**Fixed-wing mapping drone with vertical take-off and landing**

**Who needs it and why**
- Survey firms that map quarries, farmland and building sites. They fly and maintain the aircraft themselves, and every broken part comes out of their margin.
- Many sites have no strip to land on, yet the areas are too large for a multicopter.

**Goals**
- Flies 90 minutes on one charge with a 0.7 kg payload module, camera included.
- Covers at least 80 km of track per flight.
- Takes off and lands vertically, with no launcher or net.
- One person rigs and packs it without tools or loose leads, and swaps battery and payload on site.
- Motors, propellers, servos and landing gear can be replaced with hand tools.

**Limits**
- Take-off mass: 6 kg at most.
- Span 2.7 m and length 1.7 m at most.
- Packed for an estate car, no piece longer than 1.1 m.
- Touchdown at 1 m/s without damage.
- Works from −12 to 50 °C. Light rain in flight must not stop it.

**Must fit**
- The customers' mapping camera: body 113 × 65 × 38 mm, lens 56 mm across and 34 mm long, 480 g, tripod thread 1/4-20 UNC (ISO 1222). It looks straight down.

**Business**
- 600 aircraft a year.
- A premium product: endurance and reliability come before purchase price, but common repairs must be cheap.
- We have the usual shop and suppliers of a small aircraft maker: machining, sheet metal, composite lay-up, casting, plastic and foam moulding, thermoforming, printing, welding, electronics assembly, and bought drives and cells.

**Design reasoning**

**What 90 minutes costs**

I plan for 5.0 kg, 49 N, to stay clear of the 6 kg limit. Cruise at 17 m/s should take about 120 W and hover 930 W. With some three minutes of hover the mean is 150 W, so a flight uses 150 × 1.5 = 225 Wh. Eighteen 21700 cells of 4 Ah, six in series and three in parallel, hold 18 × 3.6 × 4 = 259 Wh. Fifteen cells would hold 216 Wh and fall short. The reserve is 34 Wh, and it decides the layout.

**Hovering without paying for it in cruise**

The obvious layout has four fixed lift rotors and a cruise propeller. Four upright motors, each about 36 × 63 mm with spinner, show 0.009 m² to the air. At 17 m/s (177 Pa) that is more than 1 N of drag. At half efficiency, 1 N costs 34 W, or 51 Wh per flight: more than the reserve. A tail-sitter needs no extra rotors, but it holds its whole wing up to the wind while landing. An 8 m/s breeze pushes on 0.47 m² with about 20 N.

So I use three rotors that tilt: two ahead of the wing and one on top of the fin. All three lift. In cruise the front pair stops and folds, and the tail rotor pulls alone.

With the centre of gravity about 440 mm behind the nose, each front rotor carries 20 N and the tail rotor 9 N. That balance needs the 1.5 kg battery module right in the nose, and thin foam in the tail: 4 to 4.5 mm walls, against 7 in the body.

**Rotors and blades**

A 330 mm front propeller needs about 330 W at the shaft for 20 N, or 0.4 N m near 7,800 rpm. The motor gives 0.5 N m continuously. The 280 mm tail propeller needs under 0.2 N m in hover and in cruise, against 0.25.

A front blade of 9 g pulls with 0.009 × 0.080 × 995² = 710 N at 9,500 rpm. Its 3 mm shoulder screw therefore lies in both cheeks of a 7075 yoke, and the thread carries none of the pull. The blades swing freely: spin opens them and the airflow folds them. A ball plunger holds each open blade against its own weight. The front blades fold 90°; the tail blades fold only 20°, which keeps them off the fin.

**Tilting 102 degrees**

The front rotors tilt from 12° back, for yaw control, to 90° forward. The weight of fork, motor and propeller asks for about 0.13 N m, and 30 N of thrust on a 4 mm offset adds 0.12. The servo gives 0.8 N m lasting and 1.6 at stall.

The servo drives the fork through a 50 mm link between equal cranks, so its bearings carry only the link's force. The crank leans 34°, which leaves 39° between crank and link at both ends of travel, well off dead centre. The thrust line lies 4 mm behind the pivot. While the rotor turns, it pushes the fork forward and takes up backlash. In cruise the fork rests on a hard stop.

Tilting a spinning rotor at 330°/s loads the pivot sideways with about 1 N m. Over bearings 7.7 mm apart that is 130 N each, and about twice that in pulses, as there are only two blades. Flanged 4 × 11 × 4 bearings stand about 350 N at rest.

**A wing that fits the car**

Halves parted at the centre would be 1.2 m long. I part the wing just outboard of the nacelles, 345 mm from the middle. An outer wing with its spar is then 972 mm long. The spar slides 120 mm into the 18 × 16 mm main tube; a 6 mm pin 80 mm behind it takes the twist. In a 3 g pull-up the joint sees 48 N × 0.37 m = 18 N m, or 114 MPa in the 15.9 × 14 mm outer tube, which is low for carbon.

Ailerons give roll. The tailplane moves as a whole about a pivot close to its quarter chord, so a small servo of 0.22 N m is enough for it (10 N of lift 5 mm behind the pivot asks for 0.05), as for the ailerons, which need about 0.06. There is no rudder.

**Foam round a carbon frame**

Laminated skins would be stiffer, but fifteen pieces on 600 aircraft mean 9,000 lay-ups a year. Moulded bead foam is faster, and an operator can glue a crack. The foam gives shape, while bonded carbon tubes carry the loads. Shells part on the chord plane or the centre plane, and trailing edges too thin to split belong to one half.

Loaded pieces with repeatable shapes (legs, wing ribs, battery guide, couplings, tilt housings) are injection moulded in glass-filled nylon, with even walls and 0.6° of draft on bosses, ribs and bores. Latches, cowls and tube nodes are laser-sintered nylon: their barbs, hollows and crossing bores need no tools. Forks and yokes are milled, links cut from stainless strip and reamed, pivot pins turned.

**Modules that connect themselves**

Wings and rear fuselage slide home until a sprung barb catches, and a recessed button frees it. The tailplane slides 7 mm under unequal lugs, so it fits one way only. The battery carries the nose and comes out when two side buttons are pressed. The payload module snaps in from below and is freed by squeezing its sides. Electrical plugs mate in the same movements. The camera sits on a plate with a 1/4-20 screw, on four rubber balls.

**Current, cables and rain**

With all drives at peak the pack gives 117 A, or 39 A per cell; the cells allow 45. A cut-off at the fuse's 150 A would let 50 A through each cell. It is therefore set to 130 A, or 43 A per cell; the fuse is there for short circuits. Full thrust on a cold, nearly empty pack must be tried against that limit on the bench, as a trip in the air drops the aircraft. The front speed controllers sit in the nacelles behind their motors; the tail's lies at the front of the boom, where it comes out through the joint. Motor leads cross beside the tilt axis, so they bend instead of stretching. Two hoses run from the pitot mast to its sensor.

Cooling air enters a hump on the hatch, passes over a cover above the electronics and drops behind them, where the belly has a drain. Both main boards need varnish, which the model doesn't call for yet.

**Landing gear that gives first**

I estimate 134 N on each foot at 1 m/s, with just under 100 MPa at the leg's bend. Damp glass-filled nylon stands about 110 at room temperature but less at 50 °C, so a stronger blade must be sized for the hot value. The battery guide that holds the leg is meant to be less stressed, so that the replaceable part breaks first; the stress round its sockets must be calculated before release. A foot that lands before the other takes up to 1.4 times that load, or almost 140 MPa, which is more than the leg stands; in that case the touchdown is missed. A thicker blade is also stiffer and draws a harder blow: it would need about 1.6 times the thickness, and would pass twice the load to the guide. A blade that takes up more energy without that, by its shape or its material, has still to be worked out, and the guide checked again.

**Building and repairing**

The frame is bonded in a jig, wired in the lower shell and tested before the upper shell closes it. The tail is tested the same way. Cowls are screwed; legs, tail pad, speed controllers and servo covers are set in silicone that peels. With the cowls or the pod's cover off, a motor and its mount come away by two screws and a plug.

**Check against the brief**

- 90 minutes: to be tested; 225 of 259 Wh on paper, with new, warm cells. What they yield at −12 °C and with age must be worked out from their data; below 225 Wh, the pack must be warmed or enlarged.
- 80 km: to be tested; about 88 km at 17 m/s.
- Payload 0.7 kg: to be tested with the flight time. Camera fit: met; the 113 × 65 mm body has 118 × 106 mm of room and almost 3 mm above it, and the 56 mm lens a 57 mm hole.
- Vertical flight: to be tested; I expect about 75 N of thrust for 49 N of weight.
- Mass: 5.0 kg planned, to be weighed. Heavier foam could add half a kilogram, which stays within the limit but costs about 15% more hover power and some in cruise, all out of the 34 Wh reserve; the energy sum must be redone at the weighed mass.
- Span 2.39 m of 2.7, length 1.49 m of 1.7: met.
- Longest piece 0.97 m of 1.1: met.
- No tools or loose leads: met; rigging by one person to be tested.
- Touchdown at 1 m/s: missed if one foot lands first; on both feet to be tested, with a thin margin at room temperature and none shown at 50 °C. The leg blade must change.
- −12 to 50 °C: to be tested. Ailerons have up to 2.5 mm of room for about 1 mm of foam movement.
- Rain: to be tested.
- Replaceable parts: met for motors, propellers, servos, legs and tail pad. Bonded in, the pad would mean a shop repair, as the spars and tilt housings do; so it is set in peeling silicone, as the legs are.
- Purchase and repair cost: not costed.

Two more weak spots: the tailplane linkage has about 0.4° of play, and the static margin, estimated at 9 to 11%, depends on that forward battery.

The stronger leg blade is not yet in the model.

design.py (build123d, millimetres) builds the pieces and their assembly, and ends with product, the parts list, where each made piece names the folder of its shop programs. Its other words: bodies: what moves as one, the first standing still; joins: how the copies of a body hold; joints: a tree, each at 0 in the pose drawn; holds_by: the pair that keeps a setting, or hand, or load; stops: copies that meet at the end of a range; loops: pins that close a linkage; followers: pushed along until they touch; cables: drawn only; order: each copy with the way it comes from, and how far; show: about six seconds of the product at work; yearly: how many are made in a year; spec: the ratings, loads, sizes and flows of such a product; drives: what moves each axis; tools: tool points with their payload; balances: it walks, flies, swims or balances. Part 1 of 4:

FILE: design.py
import functools
import math
from bisect import bisect
from collections import namedtuple
from itertools import accumulate

from build123d import *

# Tilt-rotor mapping aircraft. X runs to the port wing tip, Y aft from the nose, Z up from the tips of the legs.

# ---------------------------------------------------------------- outer shape
HALF_SPAN, LENGTH = 1197, 1490
WING_JOINT_X, BOOM_JOINT_Y, RIB = 345, 630, 3
JOINT_SECTION = (355, 585, 18, 12)
ROOT_LE_Y, WING_TE_Y, ROOT_LE_Z, WING_TE_Z = 345, 585, 167, 155
INCIDENCE = (ROOT_LE_Z - WING_TE_Z) / (WING_TE_Y - ROOT_LE_Y)
TRAILING_EDGE = 3  # thickness of the foam at every trailing edge
NACELLE_X, POD_Z, TAILPLANE_Z, HATCH_Z, HATCH_ROOF = 298, 352, 169, 194, 211

# Bodies along Y: y, half width, bottom, top, height of the widest line, fullness above and below it.
FUSELAGE = [(2, 2, 102, 106, 104, 2, 2), (5, 7, 97, 111, 104, 2, 2), (14, 13, 92, 118, 105, 2, 2), (32, 21, 86, 128, 106, 2, 2.1),
            (62, 31, 81, 141, 109, 2, 2.3), (100, 42, 76, 154, 114, 2.1, 2.6), (150, 54, 70, 168, 122, 2.2, 2.9), (210, 65, 64, 182, 135, 2.3, 3.2),
            (270, 72, 58, 193, 149, 2.3, 3.5), (340, 74, 54, 201, 165, 2.3, 3.8), (420, 74, 55, 205, 163, 2.3, 3.8), (500, 71, 61, 204, 159, 2.3, 3.5),
            (560, 67, 68, 200, 156, 2.3, 3.1), (BOOM_JOINT_Y, 62, 73, 195, 153, 2.3, 2.8)]
BOOM = [FUSELAGE[-1], (725, 54, 78, 186, 141, 2.2, 2.4), (830, 46, 81, 176, 131, 2.1, 2.2), (1000, 36, 84, 159, 122, 2, 2), (1130, 30, 85, 145, 115, 2, 2),
        (1250, 26, 86, 137, 111, 2, 2), (1380, 23, 87, 133, 110, 2, 2), (1440, 19, 90, 128, 108, 2, 2), (1472, 11, 96, 118, 107, 2, 2), (1484, 3, 104, 110, 107, 2, 2)]
NACELLE = [(207, 19, 149, 188, 167, 2, 2), (215, 21, 147, 191, 167, 2, 2), (240, 24, 145, 195, 167, 2.2, 2.2), (290, 26, 143, 197, 167, 2.4, 2.4),
           (350, 26, 142, 196, 167, 2.4, 2.4), (430, 26, 142, 193, 163, 2.3, 2.3), (510, 22, 143, 186, 159, 2.2, 2.3), (580, 16, 147, 176, 156, 2, 2),
           (612, 10, 150, 168, 156, 2, 2), (624, 3, 153, 159, 156, 2, 2)]
TAIL_POD = [(1282, 17, 336, 368, POD_Z, 2, 2), (1290, 19, 334, 371, POD_Z, 2.1, 2.1), (1312, 21, 332, 374, POD_Z, 2.3, 2.3), (1360, 22, 331, 374, POD_Z, 2.3, 2.3),
            (1420, 19, 334, 369, POD_Z, 2.1, 2.1), (1465, 12, 340, 362, POD_Z, 2, 2), (1486, 6, 346, 358, POD_Z, 2, 2), (LENGTH + 2, 2, 350, 354, POD_Z, 2, 2)]
HATCH = [(432, 18, 180, 207, HATCH_Z, 2.8, 2), (452, 25, 178, 217, HATCH_Z, 3, 2), (480, 28, 178, 220, HATCH_Z, 3, 2), (525, 28, 178, 219, HATCH_Z, 3, 2),
         (560, 25, 178, 216, HATCH_Z, 2.7, 2), (580, 18, 180, 210, HATCH_Z, 2.3, 2), (590, 9, 184, 200, HATCH_Z, 2, 2)]
# Wings: place along the span, leading edge, trailing edge, thickness above and below the chord.
INNER_WING = [(50, 322, 600, 27, 24), (72, 334, 593, 22, 16), (84, 342, 588, 19, 13), (105, 345, 585, 18, 12), (180, 348, 585, 18, 12), (245, 351, 585, 18, 12),
              (264, 348, 586, 19, 13), (280, 334, 590, 22, 15), (298, 326, 592, 24, 15), (316, 334, 590, 22, 15), (331, 350, 586, 19, 13), (WING_JOINT_X - RIB, *JOINT_SECTION)]
OUTER_WING = [(WING_JOINT_X + RIB, *JOINT_SECTION), (500, 364, 585, 17, 11), (700, 378, 585, 16, 10), (880, 397, 585, 14, 9), (1000, 421, 583, 12, 8), (1090, 453, 580, 10, 6),
              (1150, 492, 577, 7, 4), (1183, 529, 574, 5, 3), (HALF_SPAN, 554, 571, 3, 2)]
TAILPLANE = [(0, 1102, 1240, 9, 7), (100, 1106, 1238, 8, 7), (175, 1116, 1234, 7, 6), (220, 1134, 1228, 6, 5), (242, 1158, 1220, 4, 4), (250, 1184, 1210, 2, 2)]
FIN = [(120, 1290, 1468, 14, 14), (142, 1300, 1468, 11, 11), (240, 1311, 1471, 10, 10), (345, 1323, 1473, 10, 10)]
PYLON = [(125, 1090, 1242, 22, 22), (143, 1102, 1231, 21, 21), (160, 1106, 1226, 21, 21)]  # wide enough for its walls to fill


def chord_z(y):
    """Height of the wing's chord plane, where the shells of the centre body part."""
    return ROOT_LE_Z - INCIDENCE * (y - ROOT_LE_Y)


def even(rows, count):
    """Rows at steps that shorten toward both ends, on curves that pass through the given ones and never overshoot them."""
    steps = [math.hypot(b[0] - a[0], max(abs(v - u) for u, v in zip(a[1:4], b[1:4]))) for a, b in zip(rows, rows[1:])]
    rates = [[(v - u) / h for u, v in zip(a, b)] for a, b, h in zip(rows, rows[1:], steps)]
    slopes = [rates[0], *([2 * p * q / (p + q) if p * q > 0 else 0 for p, q in zip(a, b)] for a, b in zip(rates, rates[1:])), rates[-1]]
    out = []
    for i in range(count):
        u = i / (count - 1)
        s, k = sum(steps) * (u - 0.1 * math.sin(2 * math.pi * u)), 0
        while k < len(steps) - 1 and s > steps[k]:
            s, k = s - steps[k], k + 1
        t, h = s / steps[k], steps[k]
        out.append([(1 + 2 * t) * (1 - t) ** 2 * a + t * (1 - t) ** 2 * h * p + t * t * (3 - 2 * t) * b + t * t * (t - 1) * h * q
                    for a, b, p, q in zip(rows[k], rows[k + 1], slopes[k], slopes[k + 1])])
    return out


def oval(y, half, z0, z1, mid, above, below, seam):
    """A closed cross-section of a body; seam is the point at which its curve starts."""
    side = []
    for high, power, way in ((z0 - mid, below, -1), (z1 - mid, above, 1)):
        fine = [Vector(half * abs(math.cos(t)) ** (2 / power), y, mid + high * math.sin(t) ** (2 / power)) for t in (k * math.pi / 200 for k in range(101))][::way]
        run = [0, *accumulate((b - a).length for a, b in zip(fine, fine[1:]))]
        for s in (run[-1] * k / 6 for k in range(6)):
            i = bisect(run, s) - 1
            side.append(fine[i] + (fine[i + 1] - fine[i]) * ((s - run[i]) / (run[i + 1] - run[i])))
    ring = [*side, Vector(0, y, z1), *(Vector(-p.X, y, p.Z) for p in side[:0:-1])]
    return Wire([Edge.make_spline(ring[seam:] + ring[:seam], periodic=True, parameters=list(range(len(ring) + 1)))])


def body(rows, count=24, seam=2, x=0):
    """A smooth solid along Y."""
    return Solid.make_loft([oval(*row, seam).moved(Location((x, 0, 0))) for row in even(rows, count)])


def fullness(share):
    """Thickness of the aerofoil at a share of its chord, as a share of its greatest."""
    return 10 * (0.2969 * math.sqrt(share) - 0.126 * share - 0.3516 * share ** 2 + 0.2843 * share ** 3 - 0.1036 * share ** 4)


def aerofoil(row, place):
    """A wing section; place(station, y, height over the chord) gives its points."""
    station, lead, trail, above, below = row
    shares = [(1 - math.cos(math.pi * k / 10.5)) / (1 - math.cos(math.pi * 10 / 10.5)) for k in range(11)]
    skin = lambda s, t: (t - 0.15 * TRAILING_EDGE) * fullness(s) + TRAILING_EDGE / 2 * s
    points = [place(station, lead + s * (trail - lead), skin(s, above)) for s in shares[:0:-1]]
    points += [place(station, lead + s * (trail - lead), -skin(s, below)) for s in shares]
    return Wire([Edge.make_spline(points, parameters=list(range(len(points)))), Edge.make_line(points[-1], points[0])])


def wing(rows, place, count):
    return Solid.make_loft([aerofoil(row, place) for row in even(rows, count)])


def on_wing(x, y, h):
    return Vector(x, y, chord_z(y) + h)


def on_fin(z, y, h):
    return Vector(h, y, z)


def on_tailplane(x, y, h):
    return Vector(x, y, TAILPLANE_Z + h)


def within(rows, wall):
    """The rows of the room inside a body."""
    return [(y, half - wall, z0 + wall, z1 - wall, *rest) for y, half, z0, z1, *rest in rows]


def within_wing(rows, wall):
    """The rows of the room inside a wing or fin."""
    return [(station, lead + 12, trail - 0.2 * (trail - lead), above - wall, below - wall) for station, lead, trail, above, below in rows]


# ---------------------------------------------------------------- plain features
DRAFT = 0.6
LEAN = math.tan(math.radians(DRAFT))
SHUT_OFF = math.tan(math.radians(3.5))  # lean of a window's edge where the halves of its mould meet


def box(x0, x1, y0, y1, z0, z1):
    return Solid.make_box(x1 - x0, y1 - y0, z1 - z0, Plane((x0, y0, z0)))


def rod(a, b, d):
    return Solid.make_cylinder(d / 2, (Vector(b) - Vector(a)).length, Plane(a, z_dir=Vector(b) - Vector(a)))


def outline(corners):
    """A flat face through corners (u, v) or (u, v, radius)."""
    face = Face(Wire.make_polygon([c[:2] for c in corners]))
    for u, v, radius in (c for c in corners if len(c) > 2):
        face = face.fillet_2d(radius, [face.vertices().sort_by_distance((u, v, 0))[0]])
    return face if face.normal_at().Z > 0 else -face


def prism(axis, corners, start, end):
    """An outline drawn out along X (its corners are y, z), Y (x, z) or Z (x, y)."""
    plane, way = {"X": (Plane.YZ.offset(start), (1, 0, 0)), "Y": (Plane.XZ.offset(-start), (0, 1, 0)), "Z": (Plane.XY.offset(start), (0, 0, 1))}[axis]
    return Solid.extrude(plane.location * outline(corners), Vector(way) * (end - start))


def tapered(axis, corners, start, end, lean=LEAN):
    """A prism for a mould: the outline at start, leaning in by the draft toward end."""
    plane = {"X": Plane.YZ.offset(start), "Y": Plane.XZ.offset(-start), "Z": Plane.XY.offset(start)}[axis]
    solid = Solid.extrude_taper(outline(corners), (0, 0, abs(end - start)), math.degrees(math.atan(lean)))
    return plane.location * (solid if (end > start) != (axis == "Y") else solid.mirror(Plane.XY))


def boss(a, b, d):
    """A round boss or core pin of diameter d at a, narrowing by the draft toward b."""
    run = Vector(b) - Vector(a)
    return Solid.make_cone(d / 2, d / 2 - LEAN * run.length, run.length, Plane(a, z_dir=run))


def bore(floor, mouth, d):
    """A moulded bore of diameter d at its floor, widening by the draft."""
    return boss(mouth, floor, d + 2 * LEAN * (Vector(mouth) - Vector(floor)).length)


def oblong(u0, u1, v0, v1):
    return [(u0, v0), (u1, v0), (u1, v1), (u0, v1)]


def strip(a, b, width):
    """The corners of a web from a to b."""
    across = (Vector(b) - Vector(a)).normalized().rotate(Axis.Z, 90) * width / 2
    return [tuple(corner)[:2] for corner in (Vector(a) - across, Vector(b) - across, Vector(b) + across, Vector(a) + across)]


def rounded(u0, u1, v0, v1, radius):
    return [(u0, v0, radius), (u1, v0, radius), (u1, v1, radius), (u0, v1, radius)]


def common(shape, *others):
    for other in others:
        shape = Compound((shape & other).solids())
    return shape


def cut(*tools):
    add([solid for tool in tools for solid in tool.solids()], mode=Mode.SUBTRACT)


def join(*features):
    add([solid for feature in features for solid in feature.solids()])


def inside_corners(part, shortest=0):
    """The sharp edges at which two faces of a part form a hollow corner."""
    normals = {}
    for face in part.faces():
        for edge in face.edges():
            normals.setdefault(edge, []).append(face.normal_at(edge @ 0.5))
    steps = {edge: pair[0] - pair[1] for edge, pair in normals.items() if len(pair) == 2 and edge.length > shortest}
    return ShapeList(edge for edge, step in steps.items() if step.length > 0.5 and part.is_inside(edge @ 0.5 + step * 0.05))


def starboard(shape):
    return shape.mirror(Plane.YZ)


def both(*shapes):
    return [*shapes, *map(starboard, shapes)]


def at(origin, z=(0, 0, 1), x=None):
    return Plane(origin, x_dir=x, z_dir=z).location


def polar(radius, degrees):
    return radius * math.cos(math.radians(degrees)), radius * math.sin(math.radians(degrees))


UP = (Align.CENTER, Align.CENTER, Align.MIN)
DOWN = (Align.CENTER, Align.CENTER, Align.MAX)
SIDES = (1, -1)  # port, starboard

# ---------------------------------------------------------------- carbon frame
SPAR_Y, SPAR_Z, MAIN_SPAR_D, MAIN_SPAR_BORE, SPAR_ENGAGED, OUTER_SPAR_END = 425, 165, 18, 16, 120, 700
OUTER_SPAR_D = MAIN_SPAR_BORE - 0.1
TIP_SPAR, TIP_SPAR_D = (on_wing(600, 438, 0), on_wing(1085, 484, 0)), 6
SPLICE_X, SPLICE_RING, SPLICE_WEB = (610, 693), 12, (160, 166)  # where the tip spar is tied to the outer spar: places and width of the rings, underside and top of their webs
BEAM_D, BEAM_Y = 16, (330, 415)
LONGERON_X, LONGERON_Z, LONGERON_D, LONGERON_Y = 44, 151.5, 8, (200, 625)
BOOM_D, BOOM_Z, BOOM_Y = 22, 106, (BOOM_JOINT_Y - 60, 1382)
FIN_SPAR_D, FIN_SPAR_Y, FIN_SPAR_Z = 10, 1392, (110, 354)
TAILPLANE_ROD_D, TAILPLANE_ROD_Y, TAILPLANE_ROD_X = 4, 1180, 215
SLEEVE, TUBE_LEAD_IN = 1.5, 0.3  # wall of a node round its tube; chamfer on a tube's ends
BOND, MOULD_BOND, PRINT_BOND = 0.1, 0.2, 0.4  # room for glue on the diameter: in foam or metal, in a moulded seat, in a sintered one
# Module joints
TORSION_Y, TORSION_Z, TORSION_D, TORSION_X = 505, 161, 6, (WING_JOINT_X - 20, WING_JOINT_X + 20)
BOOM_PIN, BOOM_PIN_HOLE = (40, 128), TORSION_D + 0.1  # x and z of the pin that keeps the rear fuselage from twisting
WING_LATCH = at((WING_JOINT_X, 392, 161), (0, 0, -1), (-1, 0, 0))
BOOM_LATCH = at((0, BOOM_JOINT_Y, 176), (0, 0, 1), (0, -1, 0))
WING_PLUG_Y, WING_PLUG_Z, BOOM_PLUG_Z, PAYLOAD_PLUG = 465, 164, 147, (0, 520, 143.5)
SIGNAL_PLUG, POWER_PLUG, PLUG_DEPTH = (22, 8), (24, 12), 10
BATTERY_PLUG, BATTERY_PLUG_DEPTH, PLUG_FLANGE, PLUG_SCREW_X = (34, 16), 18, (54, 9, 2.5), 22  # the flange: width, distance from the mating face, thickness
FRONT_MOTOR_PLUG, TAIL_MOTOR_PLUG, MOTOR_PLUG_Y = (22, 8), (12, 5.4), 56  # MR60 and MR30; they mate so far behind the tilt's pivot
BARB, CATCH_GAP = 1.3, 0.4  # overlap of a catch, and how far it passes its edge when the module is home
LATCH_BUTTON_X, LATCH_BUTTON_D, LATCH_WELL = -12, 9, 11  # the buttons of wings and boom lie 1.5 deep in wells
COUPLING = [(-30, 86, 10), (30, 86, 10), (51, 125, 10), (51, 162, 10), (30, 184, 10), (-30, 184, 10), (-51, 162, 10), (-51, 125, 10)]
# Seams of nose and payload compartment, as (y, z)
VISOR = [(100, 181), (148, 168.5), (205, 154), (262, 149)]
NOSE_SEAM = [VISOR[-1], (277, 108), (285, 80), (288, 30)]
PAYLOAD_Y, PAYLOAD_TOP, SEAM_GAP = (343, 550), 146, 0.4
BODY_WALL, TAIL_WALL, FIN_WALL, WING_WALL = 7, 4, 4.5, 5
# Covers over the parts that wear
LID, LID_FLOOR, LID_SEAT, LID_BEVEL = (39.5, 311, 590, 15), 176, 186, 0.35  # the hatch at its floor: half width, front, rear, corner; its magnets meet at the seat
LID_LEDGES, LEDGE_HALF, LEDGE_T = ((296, 324), (572, 606)), 10, 6
COWL_Y, COWL_LAP, COWL_WALL, COWL_SCREW, COWL_GAP = 334, 6, 1.2, (26, -0.5), 0.2  # the screw lies so far behind and above the tilt's pivot
COWL_TIE, COWL_RIB = (78, 22), (1.6, 4)  # a second screw draws both cowls on to the foam; a rib runs along each
POD_COVER, POD_COVER_LAP, POD_COVER_WALL = (1392, 338), 3.5, 1.2  # its rear and lower edge
ELEVATOR_COVER = (1057, 1160, 112)  # its front, rear and lower edge
# Battery: 18 cells of size 21700, 6 in series by 3 in parallel
CELL_D, CELL_L, CELL_CAP, CELL_PITCH, STRIP, PAPER, BARRIER_W = 21.6, 70, 9, 21.7, 0.3, 0.3, 50
ROW_PITCH = CELL_PITCH + PAPER  # the cells of a row are in parallel; fish paper lies between the rows
STRIP_HALF, LINER_L, LINER_DEEP, LINER_NOTCH = 6, 80, 3, 8  # a paper liner keeps the negative lead off the edges of the strips
BATTERY_Y, BATTERY_Z, BATTERY_HALF, BATTERY_WALL, BATTERY_CORNER = (120, 318), 115, 34.8, 1.5, 13  # as far forward as the nose allows, for the balance
CELL_Y = (BATTERY_Y[0] + 4, BATTERY_Y[0] + 4 + CELL_L + 2 * STRIP)
GUIDE_Y, BATTERY_BARB_Y, DECK_Z = (292, 321), 307, BATTERY_Z + 38.6
FUSE_HOLDER, FUSE_STUDS, FUSE_BLADE, FUSE_SEAT, LUG_SHEET = (45, 15.4, 4), 30, 0.8, 7.6, 1  # the holder's base; the fuse's blade lies on its seat
HANGER_Y, HANGER_HALF, HANGER_WALL, HANGER_PLAY = (LONGERON_Y[0], LONGERON_Y[0] + 10), 39.5, 3, 0.2  # the pack hangs in it at its centre of mass
BARB_TIP, BARB_WAY = BATTERY_HALF + 0.35 + BARB, (BATTERY_HALF + 2.4, 5.5)  # half width and half height of the way that the barbs slide out by
RELEASE, RELEASE_TRAVEL, RELEASE_POST = (321, 133), 2.7, (5.6, 63.5)  # y and z of the buttons; diameter and end of their posts
NUB_RAMP = 25  # lead-in behind the release's nub, so that the pack comes out while the buttons are held
DIMPLE_X, BUTTON_D, BUTTON_HOLE = 72.6, 11, 12  # a round button in an oval dimple
# Avionics and payload
TRAY_Z, TRAY, TRAY_HALF, TRAY_Y = 144, 2, 57, (351, 536)
TRAY_SCREWS = [(side * 52, y) for side in SIDES for y in (362, 528)]
BOARD, POWER_BOARD, POWER_BOARD_Y, POWER_HOLES, STANDOFF = 1.6, (74, 62), 382, (64, 50), 10
BATTERY_INLET, ESC_OUTLETS, POWER_HARNESS = (-2, -26), [(31.8, -6), (-31.8, -6), (19, 26.5)], (-3, 26.5)
INLET_PITCH, INLET_HOLE = 14, 4.4  # plated holes for the battery plug's leads
AUTOPILOT, AUTOPILOT_Y, AUTOPILOT_HOLES, DAMPER, DAMPER_NECK = (74, 62), 473, (62, 50), 9, 5
SOCKETS = {"power": (0, -26), "modem": (-18.5, -26), "receiver": (19.5, -26), "airspeed": (20, 9), "range finder": (-19.5, 26.5), "payload": (-7.5, 26.5), "compass": (4.5, 26.5), "tail": (18, 26.5),
           **{f"{hand} {what}": (side * 32.5, y) for hand, side in zip(("port", "starboard"), SIDES) for what, y in (("tilt", -13), ("wing", -1), ("motor", 11))}}
FIVE_VOLT_SOCKETS = ("modem", "receiver", "airspeed", "compass", "range finder")
BRACKET_X, PAYLOAD_ARM, PAYLOAD_BARB, PAYLOAD_POSTS = (53, 56), 6, 1.6, (8.5, 14.5)  # half width of the latch arm; the locating posts' edges to each side of it
SHELF_Z, CAMERA_DAMPERS, CAMERA_PLATE, CAMERA_BASE_X, CAMERA_SCREW_Z = 91, (88, 100), 1.5, -36, 18
ESC, ESC_Y, ESC_Z, TAIL_ESC = (22, 46, 8), 481, 147, (39, 123)  # tail: aft of the coupling, and the height of its shelf
RANGE_FINDER_Y, RANGE_FINDER_D, MAGNET_Y = 600, 34, (317, 581)
AERIAL_D, AERIAL_L, WING_AERIAL, UPRIGHT_AERIAL = 5, 110, (-110, 535), (28, 560.5, 74)  # one dipole lies along the starboard wing, the other stands behind the payload
GNSS_Y, COAX_X = 505, 8
DUCT_HALF, DUCT_Y, RAIN_COVER, DRAIN_Y = 18.5, (458, 564), (21.4, 455, 552, 1), 566  # the cover: half width, front, rear, thickness
COMPASS, COMPASS_SIZE = (170, 472, 154.5), (16, 16, 4)  # in the port wing, far from the hatch's magnets and the motor leads
LIGHT, LIGHT_TURN, LENS, STROBE = (1021, 527, 154), 48, (24, 13), (1050, 498, 166.5)
PITOT_Z, PITOT_Y, PITOT_D, PITOT_BORE = 215, (77, 160), 4, 2
STATIC_Y, MAST_FOOT_Z, HOSE_Y = 172, 166, (183, 191)  # static ports; where the total and the static passage leave the mast
MAST = [(166, 165, 205, 5, 5), (184, 163, 202, 5, 5), (200, 158, 193, 4.5, 4.5), (210, 151, 185, 4, 4), (218, 150, 172, 3, 3)]
LEG = [(0, 139, 382, 2, 3.5), (19, 120, 364, 2.45, 8.5), (40, 100, 348, 2.8, 13), (59, 79, 334, 3, 17), (72, 64.5, 323.5, 3.15, 18), (82, 57.2, 315.6, 3.15, 18), (87.5, 56, 314, 3.15, 18)]  # z, x, y, half thickness, half chord
TANG_FOOT, TANG_X, TANG_Y, TANG_HALF, TANG_CHORD = LEG[-1]  # the blade runs on into its socket at full section
LEG_TANG, TANG_TOP = (TANG_X - TANG_HALF, TANG_X + TANG_HALF, TANG_Y - TANG_CHORD, TANG_Y + TANG_CHORD), 118
LEG_SOCKET, LEG_SOCKET_WALL, LEG_PLAY = (88, 121.5), 3.6, 0.1

# ---------------------------------------------------------------- drives
Servo = namedtuple("Servo", "length width height nose crank")  # nose: from the output to the near end; crank: radius of the horn
FRONT_SERVO, TAIL_SERVO, SURFACE_SERVO = Servo(35, 15, 26, 8, 11), Servo(30, 10, 22, 6, 9), Servo(23, 10, 21, 6, 7)
ELEVATOR_SERVO = SURFACE_SERVO._replace(crank=16)  # long horn and crank, so that the clearances of the link turn the tailplane little
EAR_SEAT, EAR, EAR_HOLE, HORN = 9.5, 2, 3.5, 2.5  # ears' underside below the horn's face, their thickness, their holes beyond the case
FRAME = 4.6  # thickness of the web that the ears are screwed to
LINK, LINK_SHEET, LINK_PIN, LINK_EYE = 50, 1.5, 3, 2.8
# rise: pivot to motor mount; face: plane of the link; slope and lean: of the link and the crank; back: tilt behind upright; chin: radius of the knuckle
Tilt = namedtuple("Tilt", "rise face slope lean back chin servo")
FRONT_TILT, TAIL_TILT = Tilt(44, 12.5, 5, 34, 12, 11.5, FRONT_SERVO), Tilt(34, 10.5, 1, 42, 3, 9, TAIL_SERVO)
PIVOTS = [(NACELLE_X, 242, 164), (-NACELLE_X, 242, 164), (0, 1304, 348)]
THRUST_OFFSET, ARM, FORK_IN, FORK_OUT, FORK_HEEL, BRIDGE, TONGUE, MOUNT = 4, 5, 6.4, 9, 9.5, (11.5, 15), 9, 2.5
PIVOT_D, BEARING_D, BEARING_W, BEARING_PRESS, KNUCKLE = 4, 11, 4, 0.03, 4.85  # flanged ball bearing 694
FLANGE_D, FLANGE_W, RING_PROUD = 12.5, 1, 0.4
SLOT_HALF, SOCKET_Y = 11.3, (86, 108)
# d, height, seat: of the motor; spinner: its height; pin: radius of the blade pins; radius, pitch and lift of the blades; fold: how far they fold back
Rotor = namedtuple("Rotor", "d height seat spinner pin radius pitch lift fold")
FRONT_ROTOR, TAIL_ROTOR = Rotor(46, 34, 44, 42, 25, 165, 150, 7, 90), Rotor(36, 29, 36, 33, 20, 140, 200, 8, 20)  # the tail's blades stay open, clear of the fin
MOTOR_CIRCLE, SHAFT_D, YOKE_SCREWS, YOKE_W, YOKE_H, BLADE_ROOT, LEDGE, HEEL = 25, 5, 12, 14, 8, 8, 4.2, 6.5
BLADE_PLAY, HEEL_TOP = 0.2, 1  # the blades swing freely: spin opens them and the airflow folds them
# A ball plunger bears on each open blade's heel and holds 0.011 N m: twice what its weight asks, and a quarter of the airflow's 0.043
PLUNGER_D, PLUNGER_L, PLUNGER_COLLAR, PLUNGER_BALL, PLUNGER_STROKE, PLUNGER_RISE = 3, 4, (3.6, 0.4), 2.4, 0.7, 0.7  # its axis lies so far above the heel
AILERON_X, HINGE_Y, HINGE_Z, HINGE_ROD_D, AILERON_NOSE, AILERON_HORN_X, AILERON_HORN, AILERON_SLOPE = (378, 887), 540, 158, 3, 6, 392, 3, 2
HINGE_BLOCK, HINGE_TANG, HINGE_ROD, HINGE_BORE = 4, 26, 515, HINGE_ROD_D + 0.03
HINGE_PLAY = (0.3, 1.5, 2.5)  # beside each block: the one at the horn locates the aileron, the others leave its foam room to shrink and grow
HINGE_X = (401, 632, AILERON_X[1] + HINGE_PLAY[2] + HINGE_BLOCK / 2)
ELEVATOR_Y, ELEVATOR_Z, ELEVATOR_SLOPE, ELEVATOR_FACE, BUSH = 1138, 154, 23, 9.6, (5.5, 12)  # the pivot lies just ahead of the tailplane's quarter chord
# The tailplane is set on its rocker and slid aft; the lugs are unequal, so it fits one way only
ROCKER_TOP, SEAT, SEAT_T, LUGS, LUG_OUT, LUG_T, SEAT_SLIDE = 167, (26, 15), 4.8, [(-15, -9), (6, 15)], 3.5, 2.4, 7
SOCKET_PLAN, SOCKET_ROOF, SOCKET_TONGUE, SOCKET_TONGUE_T = (-32, 32, -17, 25), 1.8, (4, 42, 15.3, 22.3), (3, 1.6)  # the tongue tapers toward its button
SEAT_PLAY, SEAT_PAD, PAD_SQUEEZE, PAD_CAP = 0.5, (20, 10, 3), 1, (12, 7, 3.2)  # the slide is free by its play, and a squeezed pad takes that up
TONGUE_ROOM, TONGUE_BUTTON = 6.4, (10, 8.3)  # above the rocker; the button's length and its face below the rocker's top, 3.4 proud of the skin

Linkage = namedtuple("Linkage", "pivot normal run crank tail servo")  # pivot on the link's face; run: toward the servo; tail: the servo's long end


def tilt_linkage(pivot, tilt):
    return Linkage(Vector(pivot) + (tilt.face, 0, 0), Vector(1, 0, 0), Vector(0, *polar(1, tilt.slope)), Vector(0, *polar(1, 90 - tilt.lean)), Vector(0, 1, 0), tilt.servo)


def aileron_linkage(side):
    return Linkage(Vector(side * AILERON_HORN_X, HINGE_Y, HINGE_Z), Vector(-side, 0, 0), Vector(0, *polar(1, 180 - AILERON_SLOPE)), Vector(0, 0, 1), Vector(0, -1, 0), SURFACE_SERVO)


TILTS, ROTORS = (FRONT_TILT, FRONT_TILT, TAIL_TILT), (FRONT_ROTOR, FRONT_ROTOR, TAIL_ROTOR)
ELEVATOR = Linkage(Vector(ELEVATOR_FACE, ELEVATOR_Y, ELEVATOR_Z), Vector(1, 0, 0), Vector(0, *polar(1, 180 + ELEVATOR_SLOPE)), Vector(0, *polar(1, 270 + ELEVATOR_SLOPE)), Vector(0, -1, 0), ELEVATOR_SERVO)
LINKAGES = [*map(tilt_linkage, PIVOTS, TILTS), *map(aileron_linkage, SIDES), ELEVATOR]


def servo_axis(linkage):
    return linkage.pivot + linkage.run * LINK


def servo_place(linkage):
    return at(servo_axis(linkage), linkage.normal, linkage.tail)


def crank_pin(linkage):
    return linkage.pivot + linkage.crank * linkage.servo.crank


def horn_pin(linkage):
    return crank_pin(linkage) + linkage.run * LINK


def ear_holes(servo):
    return [-servo.nose - EAR_HOLE, servo.length - servo.nose + EAR_HOLE]


def grid(pitches, y=0):
    return [(i * pitches[0] / 2, y + j * pitches[1] / 2) for i in SIDES for j in SIDES]


# ---------------------------------------------------------------- skins
@functools.cache
def fuselage_skin():
    return body(FUSELAGE, 30)


@functools.cache
def fuselage_room():
    return body(within(FUSELAGE[6:], BODY_WALL), 14)


@functools.cache
def nacelle_skin(wall=0):
    """About its own centre plane."""
    return body(within(NACELLE, wall), 22)


@functools.cache
def pod_skin(wall=0):
    return body(within(TAIL_POD, wall), 18)


@functools.cache
def centre_skin():
    port = wing(INNER_WING, on_wing, 26).fuse(nacelle_skin().moved(Location((NACELLE_X, 0, 0))))
    return fuselage_skin().fuse(port, starboard(port))


@functools.cache
def outer_wing_skin():
    return wing(OUTER_WING, on_wing, 24)


@functools.cache
def boom_skin():
    return body(BOOM, 28)


def over_pylon():
    """The room in which the tailplane rocks."""
    return prism("X", [(1080, 146), (ELEVATOR_Y, 159.8), (1250, 135), (1250, 170), (1080, 170)], -30, 30)


@functools.cache
def tail_skin():
    pylon = wing(PYLON, on_fin, 5).cut(over_pylon())
    outlet = body([(800, 3, 168, 178, 173, 2, 2), (815, 9, 166, 183, 173, 2.5, 2), (835, 10, 165, 182, 173, 3, 2)], 6)
    return boom_skin().fuse(wing(FIN, on_fin, 12), pod_skin(), pylon, outlet)


@functools.cache
def tailplane_skin():
    half = even(TAILPLANE, 12)
    return Solid.make_loft([aerofoil(row, on_tailplane) for row in [*([-r[0], *r[1:]] for r in half[:2:-1]), half[0], *half[3:]]])


# ---------------------------------------------------------------- foam pieces
# Each is a skin less what lies beyond its seam, less the rooms that open to the seam and the dents that open to the outside.
Foam = namedtuple("Foam", "skin beyond rooms dents")
SKY, GROUND, THIN_EDGE_Y = 420, 10, WING_TE_Y - 15


def foam_piece(foam):
    with BuildPart() as piece:
        join(foam.skin)
        cut(foam.beyond)
        for tool in (*foam.rooms, *foam.dents):
            cut(tool)
    return piece.part


def mirrored(part):
    with BuildPart() as piece:
        add(part)
        mirror(about=Plane.YZ, mode=Mode.REPLACE)
    return piece.part


def past_chord(z):
    """All that lies between the wing's chord plane and the height z."""
    return prism("X", [(300, chord_z(300)), (660, chord_z(660)), (660, z), (300, z)], 300, 1260)


def past_body_seam(z):
    """The same for the centre body, whose seam dips ahead of the wing to the visor's edge."""
    seam = [(-50, VISOR[0][1]), *VISOR, (270, VISOR[-1][1]), (322, ROOT_LE_Z), (ROOT_LE_Y, ROOT_LE_Z), (700, chord_z(700))]
    return prism("X", [*seam, (700, z), (-50, z)], -420, 420)


def centre_trailing_edges():
    # Too thin to part at the chord, the trailing edges belong whole to the upper shell
    return both(*[box(x0, x1, THIN_EDGE_Y, 610, 140, 160) for x0, x1 in ((68, NACELLE_X - 17), (NACELLE_X + 17, WING_JOINT_X))])


def outer_trailing_edges():
    # The same for an outer wing, with its tip
    tip = [(AILERON_X[1], THIN_EDGE_Y - 3), (1000, THIN_EDGE_Y - 5), (1100, THIN_EDGE_Y - 12), (1100, 440), (HALF_SPAN + 3, 440), (HALF_SPAN + 3, 600), (AILERON_X[1], 600)]
    return [box(WING_JOINT_X, AILERON_X[0], THIN_EDGE_Y, 600, 140, 160), prism("Z", tip, 140, 170)]


def but_for(beyond, skin, zones):
    """What lies beyond a seam, less the skin within some zones."""
    return beyond.cut(*[solid for zone in zones for solid in common(skin, zone).solids()])


def payload_bay(grow):
    front, rear, top = PAYLOAD_Y[0] - grow, PAYLOAD_Y[1] + grow, PAYLOAD_TOP + grow
    half = 12 + grow / 4
    keys = prism("Y", [(-half, 0), (half, 0), (half, 100), (half - 3, 112 + grow), (3 - half, 112 + grow), (-half, 100)], front - 3, rear + 4)  # they hold it sideways
    return prism("X", [(front - 2, 0), (rear + 3.9, 0), (rear - 2, top, 36), (front + 1, top, 14)], -100, 100).fuse(keys)


def spar_channel(x0, x1, d):
    return [rod((x0, SPAR_Y, SPAR_Z), (x1, SPAR_Y, SPAR_Z), d), box(x0, x1, SPAR_Y - d / 2, SPAR_Y + d / 2, SPAR_Z - 3, SPAR_Z)]


def battery_section(grow, open_top=False):
    half, high = BATTERY_HALF + grow, BATTERY_HALF + 0.6 + grow
    corners = rounded(-half, half, BATTERY_Z - high, BATTERY_Z + high, BATTERY_CORNER + grow)
    return [*corners[:2], (half, BATTERY_Z + 60), (-half, BATTERY_Z + 60)] if open_top else corners


def longeron_way(radius, y0, y1):
    return box(-LONGERON_X - radius, LONGERON_X + radius, y0, y1, LONGERON_Z - radius, 170)


def hanger_section(grow):
    half, high = HANGER_HALF + grow, BATTERY_HALF + 0.6 + HANGER_PLAY + HANGER_WALL + grow
    return rounded(-half, half, BATTERY_Z - high, BATTERY_Z + high, BATTERY_CORNER + HANGER_WALL + grow)


@functools.cache
def centre_rooms():
    # The rooms that both shells of the centre body share
    x, rib_x, (socket_front, socket_rear) = NACELLE_X, WING_JOINT_X - RIB, (PIVOTS[0][1] + y for y in SOCKET_Y)
    nacelle = body(within(NACELLE[1:-2], WING_WALL), 14, x=x)
    bays = wing(within_wing([(40, *INNER_WING[3][1:]), (rib_x + 2, *JOINT_SECTION)], WING_WALL), on_wing, 2)
    cabin, (aerial_x, aerial_y) = fuselage_room().cut(*ledges(LID_SEAT - LEDGE_T, 220)), WING_AERIAL
    port = [
        common(nacelle, box(x - 30, x + 30, socket_rear + 1, 560, 130, 200)),
        rod((x, socket_front - 2, SPAR_Z), (x, socket_rear + 3, SPAR_Z), BEAM_D + 4 + BOND), box(x - 10, x + 10, socket_front - 2, socket_rear + 3, SPAR_Z, ROOT_LE_Z + 1),
        box(x - 7, x + 7, socket_front - 4, socket_rear + 5, 149, 160),  # way for the motor leads
        common(bays, box(30, rib_x + 1, 366, SPAR_Y - 16, 130, 200)), common(bays, box(30, rib_x + 1, SPAR_Y + 16, 520, 130, 200)),
        *spar_channel(30, rib_x + 1, MAIN_SPAR_D + BOND), *spar_channel(rib_x - 10.5, rib_x + 1, MAIN_SPAR_D + 2 * SLEEVE + 0.6),
        box(rib_x - 12.5, rib_x + 1, TORSION_Y - 5, TORSION_Y + 5, TORSION_Z - 5, TORSION_Z + 5)]
    socket = LEG_TANG[1] + LEG_PLAY + LEG_SOCKET_WALL + 0.5
    guide_bay = [(GUIDE_Y[0] - 0.1, BATTERY_Z - 38), (335, BATTERY_Z - 38), (336, LEG_SOCKET[0]), (336, 220), (GUIDE_Y[0] - 0.1, 220)]
    return [
        common(cabin, prism("X", guide_bay, -80, 80)), box(-socket, socket, GUIDE_Y[0] - 0.2, 336.2, LEG_SOCKET[0] - 0.2, 168),
        common(cabin, box(-59, 59, 335, 622, 148, 220)), common(cabin, box(-80, 80, PAYLOAD_Y[1] + 9, 621, 60, 160)), prism("Y", COUPLING, 618, BOOM_JOINT_Y + 1), *both(*port),
        rod(on_wing(-40, aerial_y, 0), on_wing(aerial_x - AERIAL_L - 1, aerial_y, 0), AERIAL_D + BOND)]


def ledges(z0, z1):
    """Where the hatch rests, at its two ends."""
    return [box(-LEDGE_HALF, LEDGE_HALF, y0, y1, z0, z1) for y0, y1 in LID_LEDGES]


@functools.cache
def cowl_seats():
    """Ahead of the wing a nacelle is its two cowls; the foam ends in a spigot for them."""
    spigot = common(nacelle_skin(COWL_WALL + BOND), box(-40, 40, COWL_Y - COWL_LAP, COWL_Y + 1, 120, 210))
    seat = box(-32, 32, 190, COWL_Y, 130, 205).cut(spigot)
    return [seat.moved(Location((side * NACELLE_X, 0, 0))) for side in SIDES]


def controller_zone(grow):
    half, reach = ESC[0] / 2 + 3 + grow, ESC[1] / 2 + 4 + grow
    return prism("Z", rounded(-half, half, ESC_Y - reach, ESC_Y + reach, 4), 130, 152).cut(nacelle_skin().moved(Location((0, 0, COVER))))


def nose_seat():
    return prism("X", [(-60, 0), *[(y + SEAM_GAP, z) for y, z in [(NOSE_SEAM[-1][0], 0), *NOSE_SEAM[::-1], (VISOR[-1][0] - 10, 200)]], (-60, 200)], -100, 100)


def battery_plug_way():
    # The battery plug is unscrewed from the payload bay, and lifts out here; the window's edges lean
    half = PLUG_FLANGE[0] / 2 + 4.5
    return tapered("Z", oblong(-half, half, 331.5, 352), 160, BATTERY_Z - BATTERY_PLUG[1] / 2 - 1, SHUT_OFF)


def lower_shell():
    x, (x0, x1, y0, y1), (*aerial, foot) = NACELLE_X, LEG_TANG, UPRIGHT_AERIAL
    rooms = [*centre_rooms(), prism("Y", battery_section(0.5, True), 250, GUIDE_Y[0] + 1), box(-59, 59, 350, 540, 138, 155),
             box(-BARB_WAY[0], BARB_WAY[0], 250, GUIDE_Y[0] + 1, BATTERY_Z - BARB_WAY[1], 170), longeron_way(LONGERON_D / 2 + 0.2, 250, GUIDE_Y[0] + 1), battery_plug_way(),
             box(COMPASS[0] - 8.1, COMPASS[0] + 8.1, COMPASS[1] - 8.1, COMPASS[1] + 8.1, COMPASS[2], 165), rod((*aerial, foot), (*aerial, 160), AERIAL_D + BOND),
             box(-5, 5, 315, 326, BATTERY_Z - 40, 160), box(-5, 5, BOOM_JOINT_Y - 6, BOOM_JOINT_Y + 1, COUPLING[0][1] - 2, 160)]  # room for gate marks
    dents = [nose_seat(), payload_bay(SEAM_GAP), *cowl_seats(), *centre_trailing_edges(), rod((0, RANGE_FINDER_Y, 40), (0, RANGE_FINDER_Y, 90), RANGE_FINDER_D + BOND), rod((0, DRAIN_Y, 40), (0, DRAIN_Y, 90), 5),
             *[controller_zone(0.2).moved(Location((side * x, 0, 0))) for side in SIDES],
             *both(prism("Z", rounded(x0 - 0.8, x1 + 7.5, y0 - 0.8, y1 + 8.5, 3.5), 40, LEG_SOCKET[0] + 1),
                   box(x - ESC[0] / 2 - 0.3, x + ESC[0] / 2 + 0.3, ESC_Y - ESC[1] / 2 - 0.5, ESC_Y + ESC[1] / 2 + 0.5, 130, 156),  # the speed controller comes out on its cover
                   prism("X", rounded(RELEASE[0] - 7, RELEASE[0] + 7, RELEASE[1] - 11, RELEASE[1] + 11, 6.5), DIMPLE_X, 80))]  # thumb dimples round the battery's buttons
    return Foam(centre_skin(), past_body_seam(SKY), rooms, dents)


def hatch_seat(grow):
    """The bevelled opening over both boards, the radios and all their plugs."""
    half, front, rear, corner = LID

    def rim(z):
        out = grow + LID_BEVEL * (z - LID_FLOOR)
        return (Pos(0, 0, z) * outline(rounded(-half - out, half + out, front - out, rear + out, corner + out))).outer_wire()

    return Solid.make_loft([rim(LID_FLOOR), rim(240)], ruled=True)


def upper_shell():
    rooms = [*centre_rooms(), common(fuselage_room(), box(-52, 52, 214, GUIDE_Y[0] + 1, 140, 220)), prism("X", [(178, 140), (222, 140), (222, 171), (180.4, 171)], -3.5, 3.5),
             *both(box(LONGERON_X - 6.5, LONGERON_X + 6.5, HANGER_Y[0] - 2, 218, 140, LONGERON_Z + 6.5)), box(-LONGERON_X, LONGERON_X, HANGER_Y[0] - 2, 218, 140, DECK_Z + 2.5)]
    dents = [hatch_seat(SEAM_GAP).cut(*ledges(LID_FLOOR - 1, LID_SEAT)), *cowl_seats(), box(-3 - BOND, 3 + BOND, 170 - BOND, 196 + BOND, MAST_FOOT_Z, 190),
             *[rod((0, y, LID_SEAT - 3), (0, y, LID_SEAT + 1), 8 + BOND) for y in MAGNET_Y]]
    return Foam(centre_skin(), but_for(past_body_seam(GROUND), centre_skin(), centre_trailing_edges()), rooms, dents)


def nose():
    seam = [*[(y, z - SEAM_GAP) for y, z in VISOR[:-1]], (VISOR[-1][0], VISOR[-1][1] - SEAM_GAP), *NOSE_SEAM[1:], (NOSE_SEAM[-1][0], 0), (700, 0), (700, SKY), (VISOR[0][0], SKY)]
    front, hanger = HANGER_Y[0] - 2, hanger_section(0.8)
    rooms = [prism("Y", battery_section(BOND), BATTERY_Y[0], 300), prism("Y", [*hanger[:2], *[(x, 165) for x, *_ in hanger[2:]]], front, 300), longeron_way(8, front, 300)]
    return Foam(fuselage_skin(), prism("X", seam, -150, 150), rooms, [])


def payload_shell():
    x, y, z = PAYLOAD_PLUG
    front, rear = PAYLOAD_Y
    side = BRACKET_X[1] + 0.05
    pads = [box(-17, 17, y - 10, rear, 40, z - 2.5), *both(box(side, 80, SPAR_Y - 30, SPAR_Y + 30, 40, SHELF_Z + 12))]
    room = common(fuselage_room(), box(-80, 80, front + BODY_WALL, rear - BODY_WALL, 40, 160)).cut(*pads)
    rooms = [room, box(-side, side, SPAR_Y - 59, SPAR_Y + 59, SHELF_Z - 2.5, 160), box(x - 11.1, x + 11.1, y - 4.1, y + 4.1, z - PLUG_DEPTH, 160), box(-4, 4, y - 12, y, z - PLUG_DEPTH, 160)]
    dents = [Solid.make_cone(32, 24, 25, Plane((0, SPAR_Y, 45))), *both(prism("Z", rounded(57, 64, 379, 389, 3), 40, 110))]  # lens opening, air slots
    return Foam(fuselage_skin(), box(-95, 95, -10, 700, GROUND, SKY).cut(payload_bay(0)), rooms, dents)


def hatch():
    (front, rear), (half, y0, y1, cover) = DUCT_Y, RAIN_COVER
    feet = [box(1 - LEDGE_HALF, LEDGE_HALF - 1, y0 + 1, y1 - 1, LID_SEAT, 220) for y0, y1 in LID_LEDGES]
    rooms = [common(fuselage_room(), box(-60, 60, 290, 610, 170, 220)).cut(*feet, box(-half - 3, half + 3, y0 - 5, y1 - 20, HATCH_Z, 220)),
             prism("X", [(front, 180), (rear, 180), (rear, 202), (rear - 16, HATCH_ROOF), (front + 6, HATCH_ROOF)], -DUCT_HALF, DUCT_HALF),
             box(-half - BOND, half + BOND, y0 - BOND, y1 + BOND, 180, HATCH_Z + cover), *[rod((0, y, LID_SEAT - 1), (0, y, LID_SEAT + 3), 8 + BOND) for y in MAGNET_Y]]
    scoop = prism("X", [(420, 205.5), (463.5, 205.5), (467.5, 226), (420, 226)], -15, 15)  # cooling air intake
    return Foam(fuselage_skin().fuse(body(HATCH, 12)), box(-100, 100, -10, 640, GROUND, 235).cut(hatch_seat(0)), rooms, [scoop])


def aileron_bay():
    x0, x1 = AILERON_X[0] - 0.8, AILERON_X[1] + HINGE_PLAY[2]
    return [rod((x0, HINGE_Y, HINGE_Z), (x1, HINGE_Y, HINGE_Z), 2 * AILERON_NOSE + 2), box(x0, x1, HINGE_Y - 4.5, 600, 140, 180)]


SERVO_WINDOW, FRAME_END = (387, 420, 462, 507), (2, 4, 23)  # the frame's end plates: thickness, and from where to where they reach below the horn
LINK_SLOT = (AILERON_HORN_X - 4.5, AILERON_HORN_X + AILERON_HORN + 1, SERVO_WINDOW[3] - 1, HINGE_Y)
SPLICE_ENDS = (SPLICE_X[0] - SPLICE_RING / 2, SPLICE_X[1] + SPLICE_RING / 2)


def on_tip_spar(x):
    a, b = TIP_SPAR
    return a + (b - a) * (x - a.X) / (b.X - a.X)

def splice_rooms():
    (x0, x1), (low, high), half = SPLICE_ENDS, SPLICE_WEB, SPLICE_RING / 2 + 0.5
    plan = [(x0 - 0.5, SPAR_Y), (x1 + 0.5, SPAR_Y), *[tuple(on_tip_spar(x))[:2] for x in (x1 + 0.5, x0 - 0.5)]]
    return [*[room for x in SPLICE_X for room in spar_channel(x - half, x + half, OUTER_SPAR_D + 2 * SLEEVE + 0.3)],
            rod(on_tip_spar(x0 - 2), on_tip_spar(x1 + 2), TIP_SPAR_D + 2 * SLEEVE + 0.3), prism("Z", plan, low - 0.2, high + 0.2)]


@functools.cache
def wing_rooms():
    # The rooms that both shells of an outer wing share
    root, (a, b), (x0, x1, y0, y1) = WING_JOINT_X + RIB, TIP_SPAR, SERVO_WINDOW
    room = wing(within_wing([(root - 2, *JOINT_SECTION), *OUTER_WING[1:5]], WING_WALL), on_wing, 8)
    spar_y = lambda x, off: (x, on_tip_spar(x).Y + off)
    plans = [[(root - 1, 360), (520, 360), (520, 412), (root - 1, 412)], [(530, 360), (704, 360), (704, 412), (530, 412)],
             [(712, 360), (900, 360), spar_y(900, -8), spar_y(712, -8)], [(root - 1, 438), (380, 438), (380, 494), (root - 1, 494)],
             [(426, 438), (590, 438), (590, 516), (426, 516)], [spar_y(600, 8), spar_y(780, 8), (780, 510), (600, 510)], [spar_y(790, 8), spar_y(990, 8), (990, 510), (790, 510)]]
    servo_z = servo_axis(LINKAGES[3]).Z
    frame_x = AILERON_HORN_X + EAR_SEAT
    return [*[common(room, prism("Z", plan, 140, 190)) for plan in plans],
            *spar_channel(root - 1, OUTER_SPAR_END + 1, OUTER_SPAR_D + BOND), *spar_channel(root - 1, root + 12.5, OUTER_SPAR_D + 2 * SLEEVE + 0.6), rod(a, b, TIP_SPAR_D + BOND), *splice_rooms(),
            box(root - 1, TORSION_X[1] + 2.5, TORSION_Y - 5, TORSION_Y + 5, TORSION_Z - 5, TORSION_Z + 5), box(root - 1, root + 27, 383.7, 400.3, 159.5, 170.5),
            box(x0, x1, y0, y1, servo_z - 5.3, servo_z + 5.3), box(frame_x - BOND, frame_x + FRAME + BOND, y0, y1, servo_z - 6.7, servo_z + 6.7),
            box(*LINK_SLOT, HINGE_Z - 4, HINGE_Z + 4),
            box(375, 430, 440, 452, 158, 165), box(x1 - 4.5, x1, 450, y0 + 2, 158, 165), box(580, STROBE[0] + 3, 495, 501, 156.8, 162), box(LIGHT[0] - 12, LIGHT[0] + 3, 497, LIGHT[1] + 2, LIGHT[2] + 3.1, 161),  # wire ways
            *[box(x - HINGE_BLOCK / 2 - BOND, x + HINGE_BLOCK / 2 + BOND, HINGE_Y - HINGE_TANG - 1, HINGE_Y + 3.6, HINGE_Z - 3.6, HINGE_Z + 3.6) for x in HINGE_X], *aileron_bay()]


def light_place(side=1):
    return at((side * LIGHT[0], *LIGHT[1:]), (0, 0, -1), (*polar(1, 90 - side * (90 - LIGHT_TURN)), 0))


def latch_well(place):
    return rod((LATCH_BUTTON_X, 0, 0), (LATCH_BUTTON_X, 0, 25), LATCH_WELL).moved(place)


def wing_lower_shell():
    seat = Solid.extrude(Face(Wire([Edge.make_ellipse(LENS[0] + 0.8, LENS[1] + 0.3)])), (0, 0, 12)).moved(light_place())
    dents = [seat, *outer_trailing_edges(), rod((*LIGHT[:2], 140), (*LIGHT[:2], 158), 8), latch_well(WING_LATCH)]
    return Foam(outer_wing_skin(), past_chord(SKY), wing_rooms(), dents)


COVER = 1.2


def cover_zone(grow):
    x0, x1, y0, y1 = SERVO_WINDOW
    return prism("Z", rounded(x0 - 4 - grow, x1 + 4 + grow, y0 - 4 - grow, y1 + 4 + grow, 4), 166, 190).cut(outer_wing_skin().moved(Location((0, 0, -COVER))))


def wing_upper_shell():
    x, y, z = STROBE
    dents = [cover_zone(0.2), box(*SERVO_WINDOW, 160, 190), box(*LINK_SLOT, HINGE_Z, 190),
             rod((x, y, z), (x, y, z + 10), 14 + BOND), rod((x, y, 158), (x, y, z + 1), 6)]
    return Foam(outer_wing_skin(), but_for(past_chord(GROUND), outer_wing_skin(), outer_trailing_edges()), wing_rooms(), dents)


def aileron():
    x0, x1 = AILERON_X
    blank = rod((x0, HINGE_Y, HINGE_Z), (x1, HINGE_Y, HINGE_Z), 2 * AILERON_NOSE).fuse(box(x0, x1, HINGE_Y + 1, 600, 140, 180))
    half = (HINGE_ROD_D + BOND) / 2
    rooms = [prism("X", [(HINGE_Y - half, HINGE_Z - half, 1.5), (HINGE_Y + half, HINGE_Z - half, 1.5), (HINGE_Y + half, 180), (HINGE_Y - half, 180)], x0, x1),
             box(AILERON_HORN_X - 0.05, AILERON_HORN_X + AILERON_HORN + 0.05, HINGE_Y - 8, HINGE_Y + 24, HINGE_Z - 3.6, 180),
             box(AILERON_HORN_X - 4.5, AILERON_HORN_X, HINGE_Y - 8, HINGE_Y + 5, HINGE_Z + 1, 180),
             *[box(x - HINGE_BLOCK / 2 - play, x + HINGE_BLOCK / 2 + play, HINGE_Y - 8, HINGE_Y + 4.5, 145, 180) for x, play in zip(HINGE_X[:2], HINGE_PLAY)]]
    return Foam(common(outer_wing_skin(), blank), past_chord(SKY), rooms, [])


def tailplane():
    half, z = (TAILPLANE_ROD_D + BOND) / 2, TAILPLANE_Z + 1
    (x0, x1, y0, y1), (root, tip, front, rear), (cap_x, cap_y, cap_z), y = SOCKET_PLAN, SOCKET_TONGUE, PAD_CAP, ELEVATOR_Y
    rooms = [box(x0 - BOND, x1 + BOND, y + y0 - BOND, y + y1 + BOND, 150, ROCKER_TOP + SOCKET_ROOF),
             box(-cap_x - BOND, cap_x + BOND, y - cap_y - BOND, y + cap_y + BOND, 150, ROCKER_TOP + cap_z),
             box(-root - 0.5, tip + 1, y + front - 0.8, y + rear + 0.8, 150, ROCKER_TOP + TONGUE_ROOM),  # the latch's tongue rises here
             prism("Z", rounded(-16, 16, 1107, 1111, 1.9), 150, ROCKER_TOP),  # finger groove behind the leading edge
             prism("X", [(TAILPLANE_ROD_Y - half, 150), (TAILPLANE_ROD_Y + half, 150), (TAILPLANE_ROD_Y + half, z + half, 2), (TAILPLANE_ROD_Y - half, z + half, 2)], -TAILPLANE_ROD_X - 1, TAILPLANE_ROD_X + 1)]
    return Foam(tailplane_skin(), box(-300, 300, 1050, 1300, GROUND, TAILPLANE_Z), rooms, [])


TAIL_PAD = (-8, 8, 1404, 1452, 70, 94)
BOOM_RECESS, RECESS_DEPTH = (950, 1016, 121, 141), 1  # a shallow panel in the port side, ahead of the pylon
FIN_GROOVE = ((1440, 140), (1446, 332), 2)  # a moulded line in each side of the fin: its ends, as (y, z), and its width


POD_MOUTH, POD_SLOT = (POD_Z - 0.5, 27), 26  # height and diameter of the mouth; end of the fork's slot behind the pivot


def air_outlet():
    # The window in the bump on the boom, as either half has it; its edges lean
    return tapered("X", oblong(816, 836.4, 160, 178.9), -1, 5.5, SHUT_OFF)


@functools.cache
def rear_rooms():
    # The rooms that both rear shells share, between bulkheads that hold the boom tube
    (_, y, z), pivot, (mouth_z, mouth_d) = PIVOTS[2], ELEVATOR_Y, POD_MOUTH
    boom, fin, pod = body(within(BOOM[:-1], TAIL_WALL), 28), wing(within_wing(FIN[1:], FIN_WALL), on_fin, 4), body(within(TAIL_POD[1:-2], TAIL_WALL), 10)
    tube = lambda y0, y1, d: rod((0, y0, BOOM_Z), (0, y1, BOOM_Z), d)
    spar = lambda z0, z1, d: rod((0, FIN_SPAR_Y, z0), (0, FIN_SPAR_Y, z1), d)
    bays = ((BOOM_JOINT_Y + 8, 870), (877, pivot - 85), (pivot - 77, pivot + 18), (pivot + 26, FIN_SPAR_Y - 12))
    return [prism("Y", COUPLING, BOOM_JOINT_Y - 1, BOOM_JOINT_Y + 10), *[common(boom, box(-70, 70, y0, y1, 60, 200)) for y0, y1 in bays],
            common(boom, box(-70, 70, FIN_SPAR_Y + 14, 1448, TAIL_PAD[5] + 5, 200)), box(-5, 5, BOOM_JOINT_Y - 1, BOOM_JOINT_Y + 6, COUPLING[0][1] - 2, BOOM_Z),  # the second for the coupling's gate mark
            tube(860, BOOM_Y[1], BOOM_D + BOND), tube(BOOM_Y[1] - 21, FIN_SPAR_Y + 9, BOOM_D + 2 * SLEEVE + BOND),
            *[box(-12, 12, y0, y1, BOOM_Z + 4, BOOM_Z + 20) for y0, y1 in ((860, 887), (pivot - 90, pivot - 76), (pivot + 16, pivot + 30))],  # wire ways through the bulkheads
            box(-15.8, 15.8, pivot - 70, pivot + 16, BOOM_Z + 9, 139.8), box(-12, 12, pivot - 22, pivot, 138, 170), box(-14, 14, pivot - 7, pivot + 15, 138, 170),  # elevator drive
            spar(BOOM_Z, z, FIN_SPAR_D + BOND), spar(BOOM_Z, 141, FIN_SPAR_D + 4 + BOND), spar(z - 16, z + 9, FIN_SPAR_D + 4 + BOND),
            *[common(fin, box(-20, 20, y0, y1, 146, 325)) for y0, y1 in ((1300, FIN_SPAR_Y - 9), (FIN_SPAR_Y + 9, 1434))],
            box(-4, 4, 1320, 1352, 120, 156), box(-6, 6, FIN_SPAR_Y - 30, FIN_SPAR_Y - 11, 316, 342),  # wire ways through the fin's ends
            common(pod, box(-30, 30, y - 10, FIN_SPAR_Y - 4, 320, 380)), common(pod, box(-30, 30, FIN_SPAR_Y + 12, 1452, 320, 380)), rod((0, 1275, mouth_z), (0, y - 4, mouth_z), mouth_d),
            box(-SLOT_HALF, SLOT_HALF, 1275, y + POD_SLOT, POD_Z, 385), air_outlet(), box(*TAIL_PAD), latch_well(BOOM_LATCH)]


def elevator_cover_zone(gap):
    front, rear, bottom = ELEVATOR_COVER
    return box(0, 60, front + gap, rear - gap, bottom + gap / 2, 190)


def pod_cover_zone(grow):
    rear, bottom = POD_COVER
    return box(-1, 30, 1270, rear + grow, bottom - grow, 385)


@functools.cache
def rear_shell(side=1):
    """One half of boom, fin and pod, drawn to port. The fin's trailing edge belongs whole to the port half, and both covers lie in it."""
    beyond, edge = box(-120, 0, 580, 1550, GROUND, SKY), prism("X", [(1452, 119), (1480, 119), (1480, 345), (1456, 345)], -20, 20)
    groove = prism("X", strip(*FIN_GROOVE), 1, 20).cut(wing(FIN, on_fin, 12).moved(Location((-RECESS_DEPTH, 0, 0))))
    if side < 0:
        return Foam(tail_skin(), beyond, rear_rooms(), [edge, groove, box(5, 30, ELEVATOR_Y - 5, ELEVATOR_Y + 5, ELEVATOR_Z - 5, 170)])  # a notch for the pivot pin's clip
    recess = prism("X", rounded(*BOOM_RECESS, 8), 20, 50).cut(boom_skin().moved(Location((-RECESS_DEPTH, 0, 0))))
    rebate = pod_cover_zone(COWL_GAP).cut(pod_skin(POD_COVER_WALL + BOND))
    return Foam(tail_skin(), but_for(beyond, tail_skin(), [edge]), rear_rooms(), [recess, groove, elevator_cover_zone(0), pod_cover_zone(-POD_COVER_LAP), rebate])


def elevator_cover():
    """The port side of boom and pylon over the elevator's servo, link and pivot."""
    front, rear, _ = ELEVATOR_COVER
    rooms = [room for room in rear_rooms() if room.bounding_box().max.Y > front and room.bounding_box().min.Y < rear]
    return Foam(common(tail_skin(), box(-5, 40, front - 10, rear + 10, 80, 170)), box(-30, 55, front - 30, rear + 30, 70, 185).cut(elevator_cover_zone(COWL_GAP)), rooms, [])


def make_lower_shell():
    with BuildPart() as shell:
        add(foam_piece(lower_shell()))
        cut(*both(rod((60, *RELEASE), (80, *RELEASE), BUTTON_HOLE)))
    return shell.part


def make_upper_shell():
    return foam_piece(upper_shell())


def make_nose():
    return foam_piece(nose())


def make_payload_shell():
    return foam_piece(payload_shell())


def make_hatch():
    return foam_piece(hatch())


@functools.cache
def make_port_wing_lower_shell():
    return foam_piece(wing_lower_shell())


@functools.cache
def make_port_wing_upper_shell():
    return foam_piece(wing_upper_shell())


def make_port_rear_shell():
    return foam_piece(rear_shell())


def make_elevator_cover():
    return foam_piece(elevator_cover())


def solid_surface(foam):
    """A control surface is one moulding: nothing of it lies beyond a seam."""
    with BuildPart() as surface:
        join(foam.skin)
        cut(*foam.rooms)
    return surface.part


@functools.cache
def make_port_aileron():
    return solid_surface(aileron())


def make_tailplane():
    return solid_surface(tailplane())


def make_starboard_wing_lower_shell():
    return mirrored(make_port_wing_lower_shell())


def make_starboard_wing_upper_shell():
    return mirrored(make_port_wing_upper_shell())


def make_starboard_rear_shell():
    return mirrored(foam_piece(rear_shell(-1)))


def make_starboard_aileron():
    return mirrored(make_port_aileron())


# ---------------------------------------------------------------- frame nodes and module joints
def sleeve(a, b, d):
    """The wall round a tube, and the tube's room."""
    return rod(a, b, d + 2 * SLEEVE), rod(a, b, d + PRINT_BOND)


LATCH_W, LATCH_ROOT, TONGUE_T, LATCH_BACK = 10, -26, 2.4, (-6.8, -5)
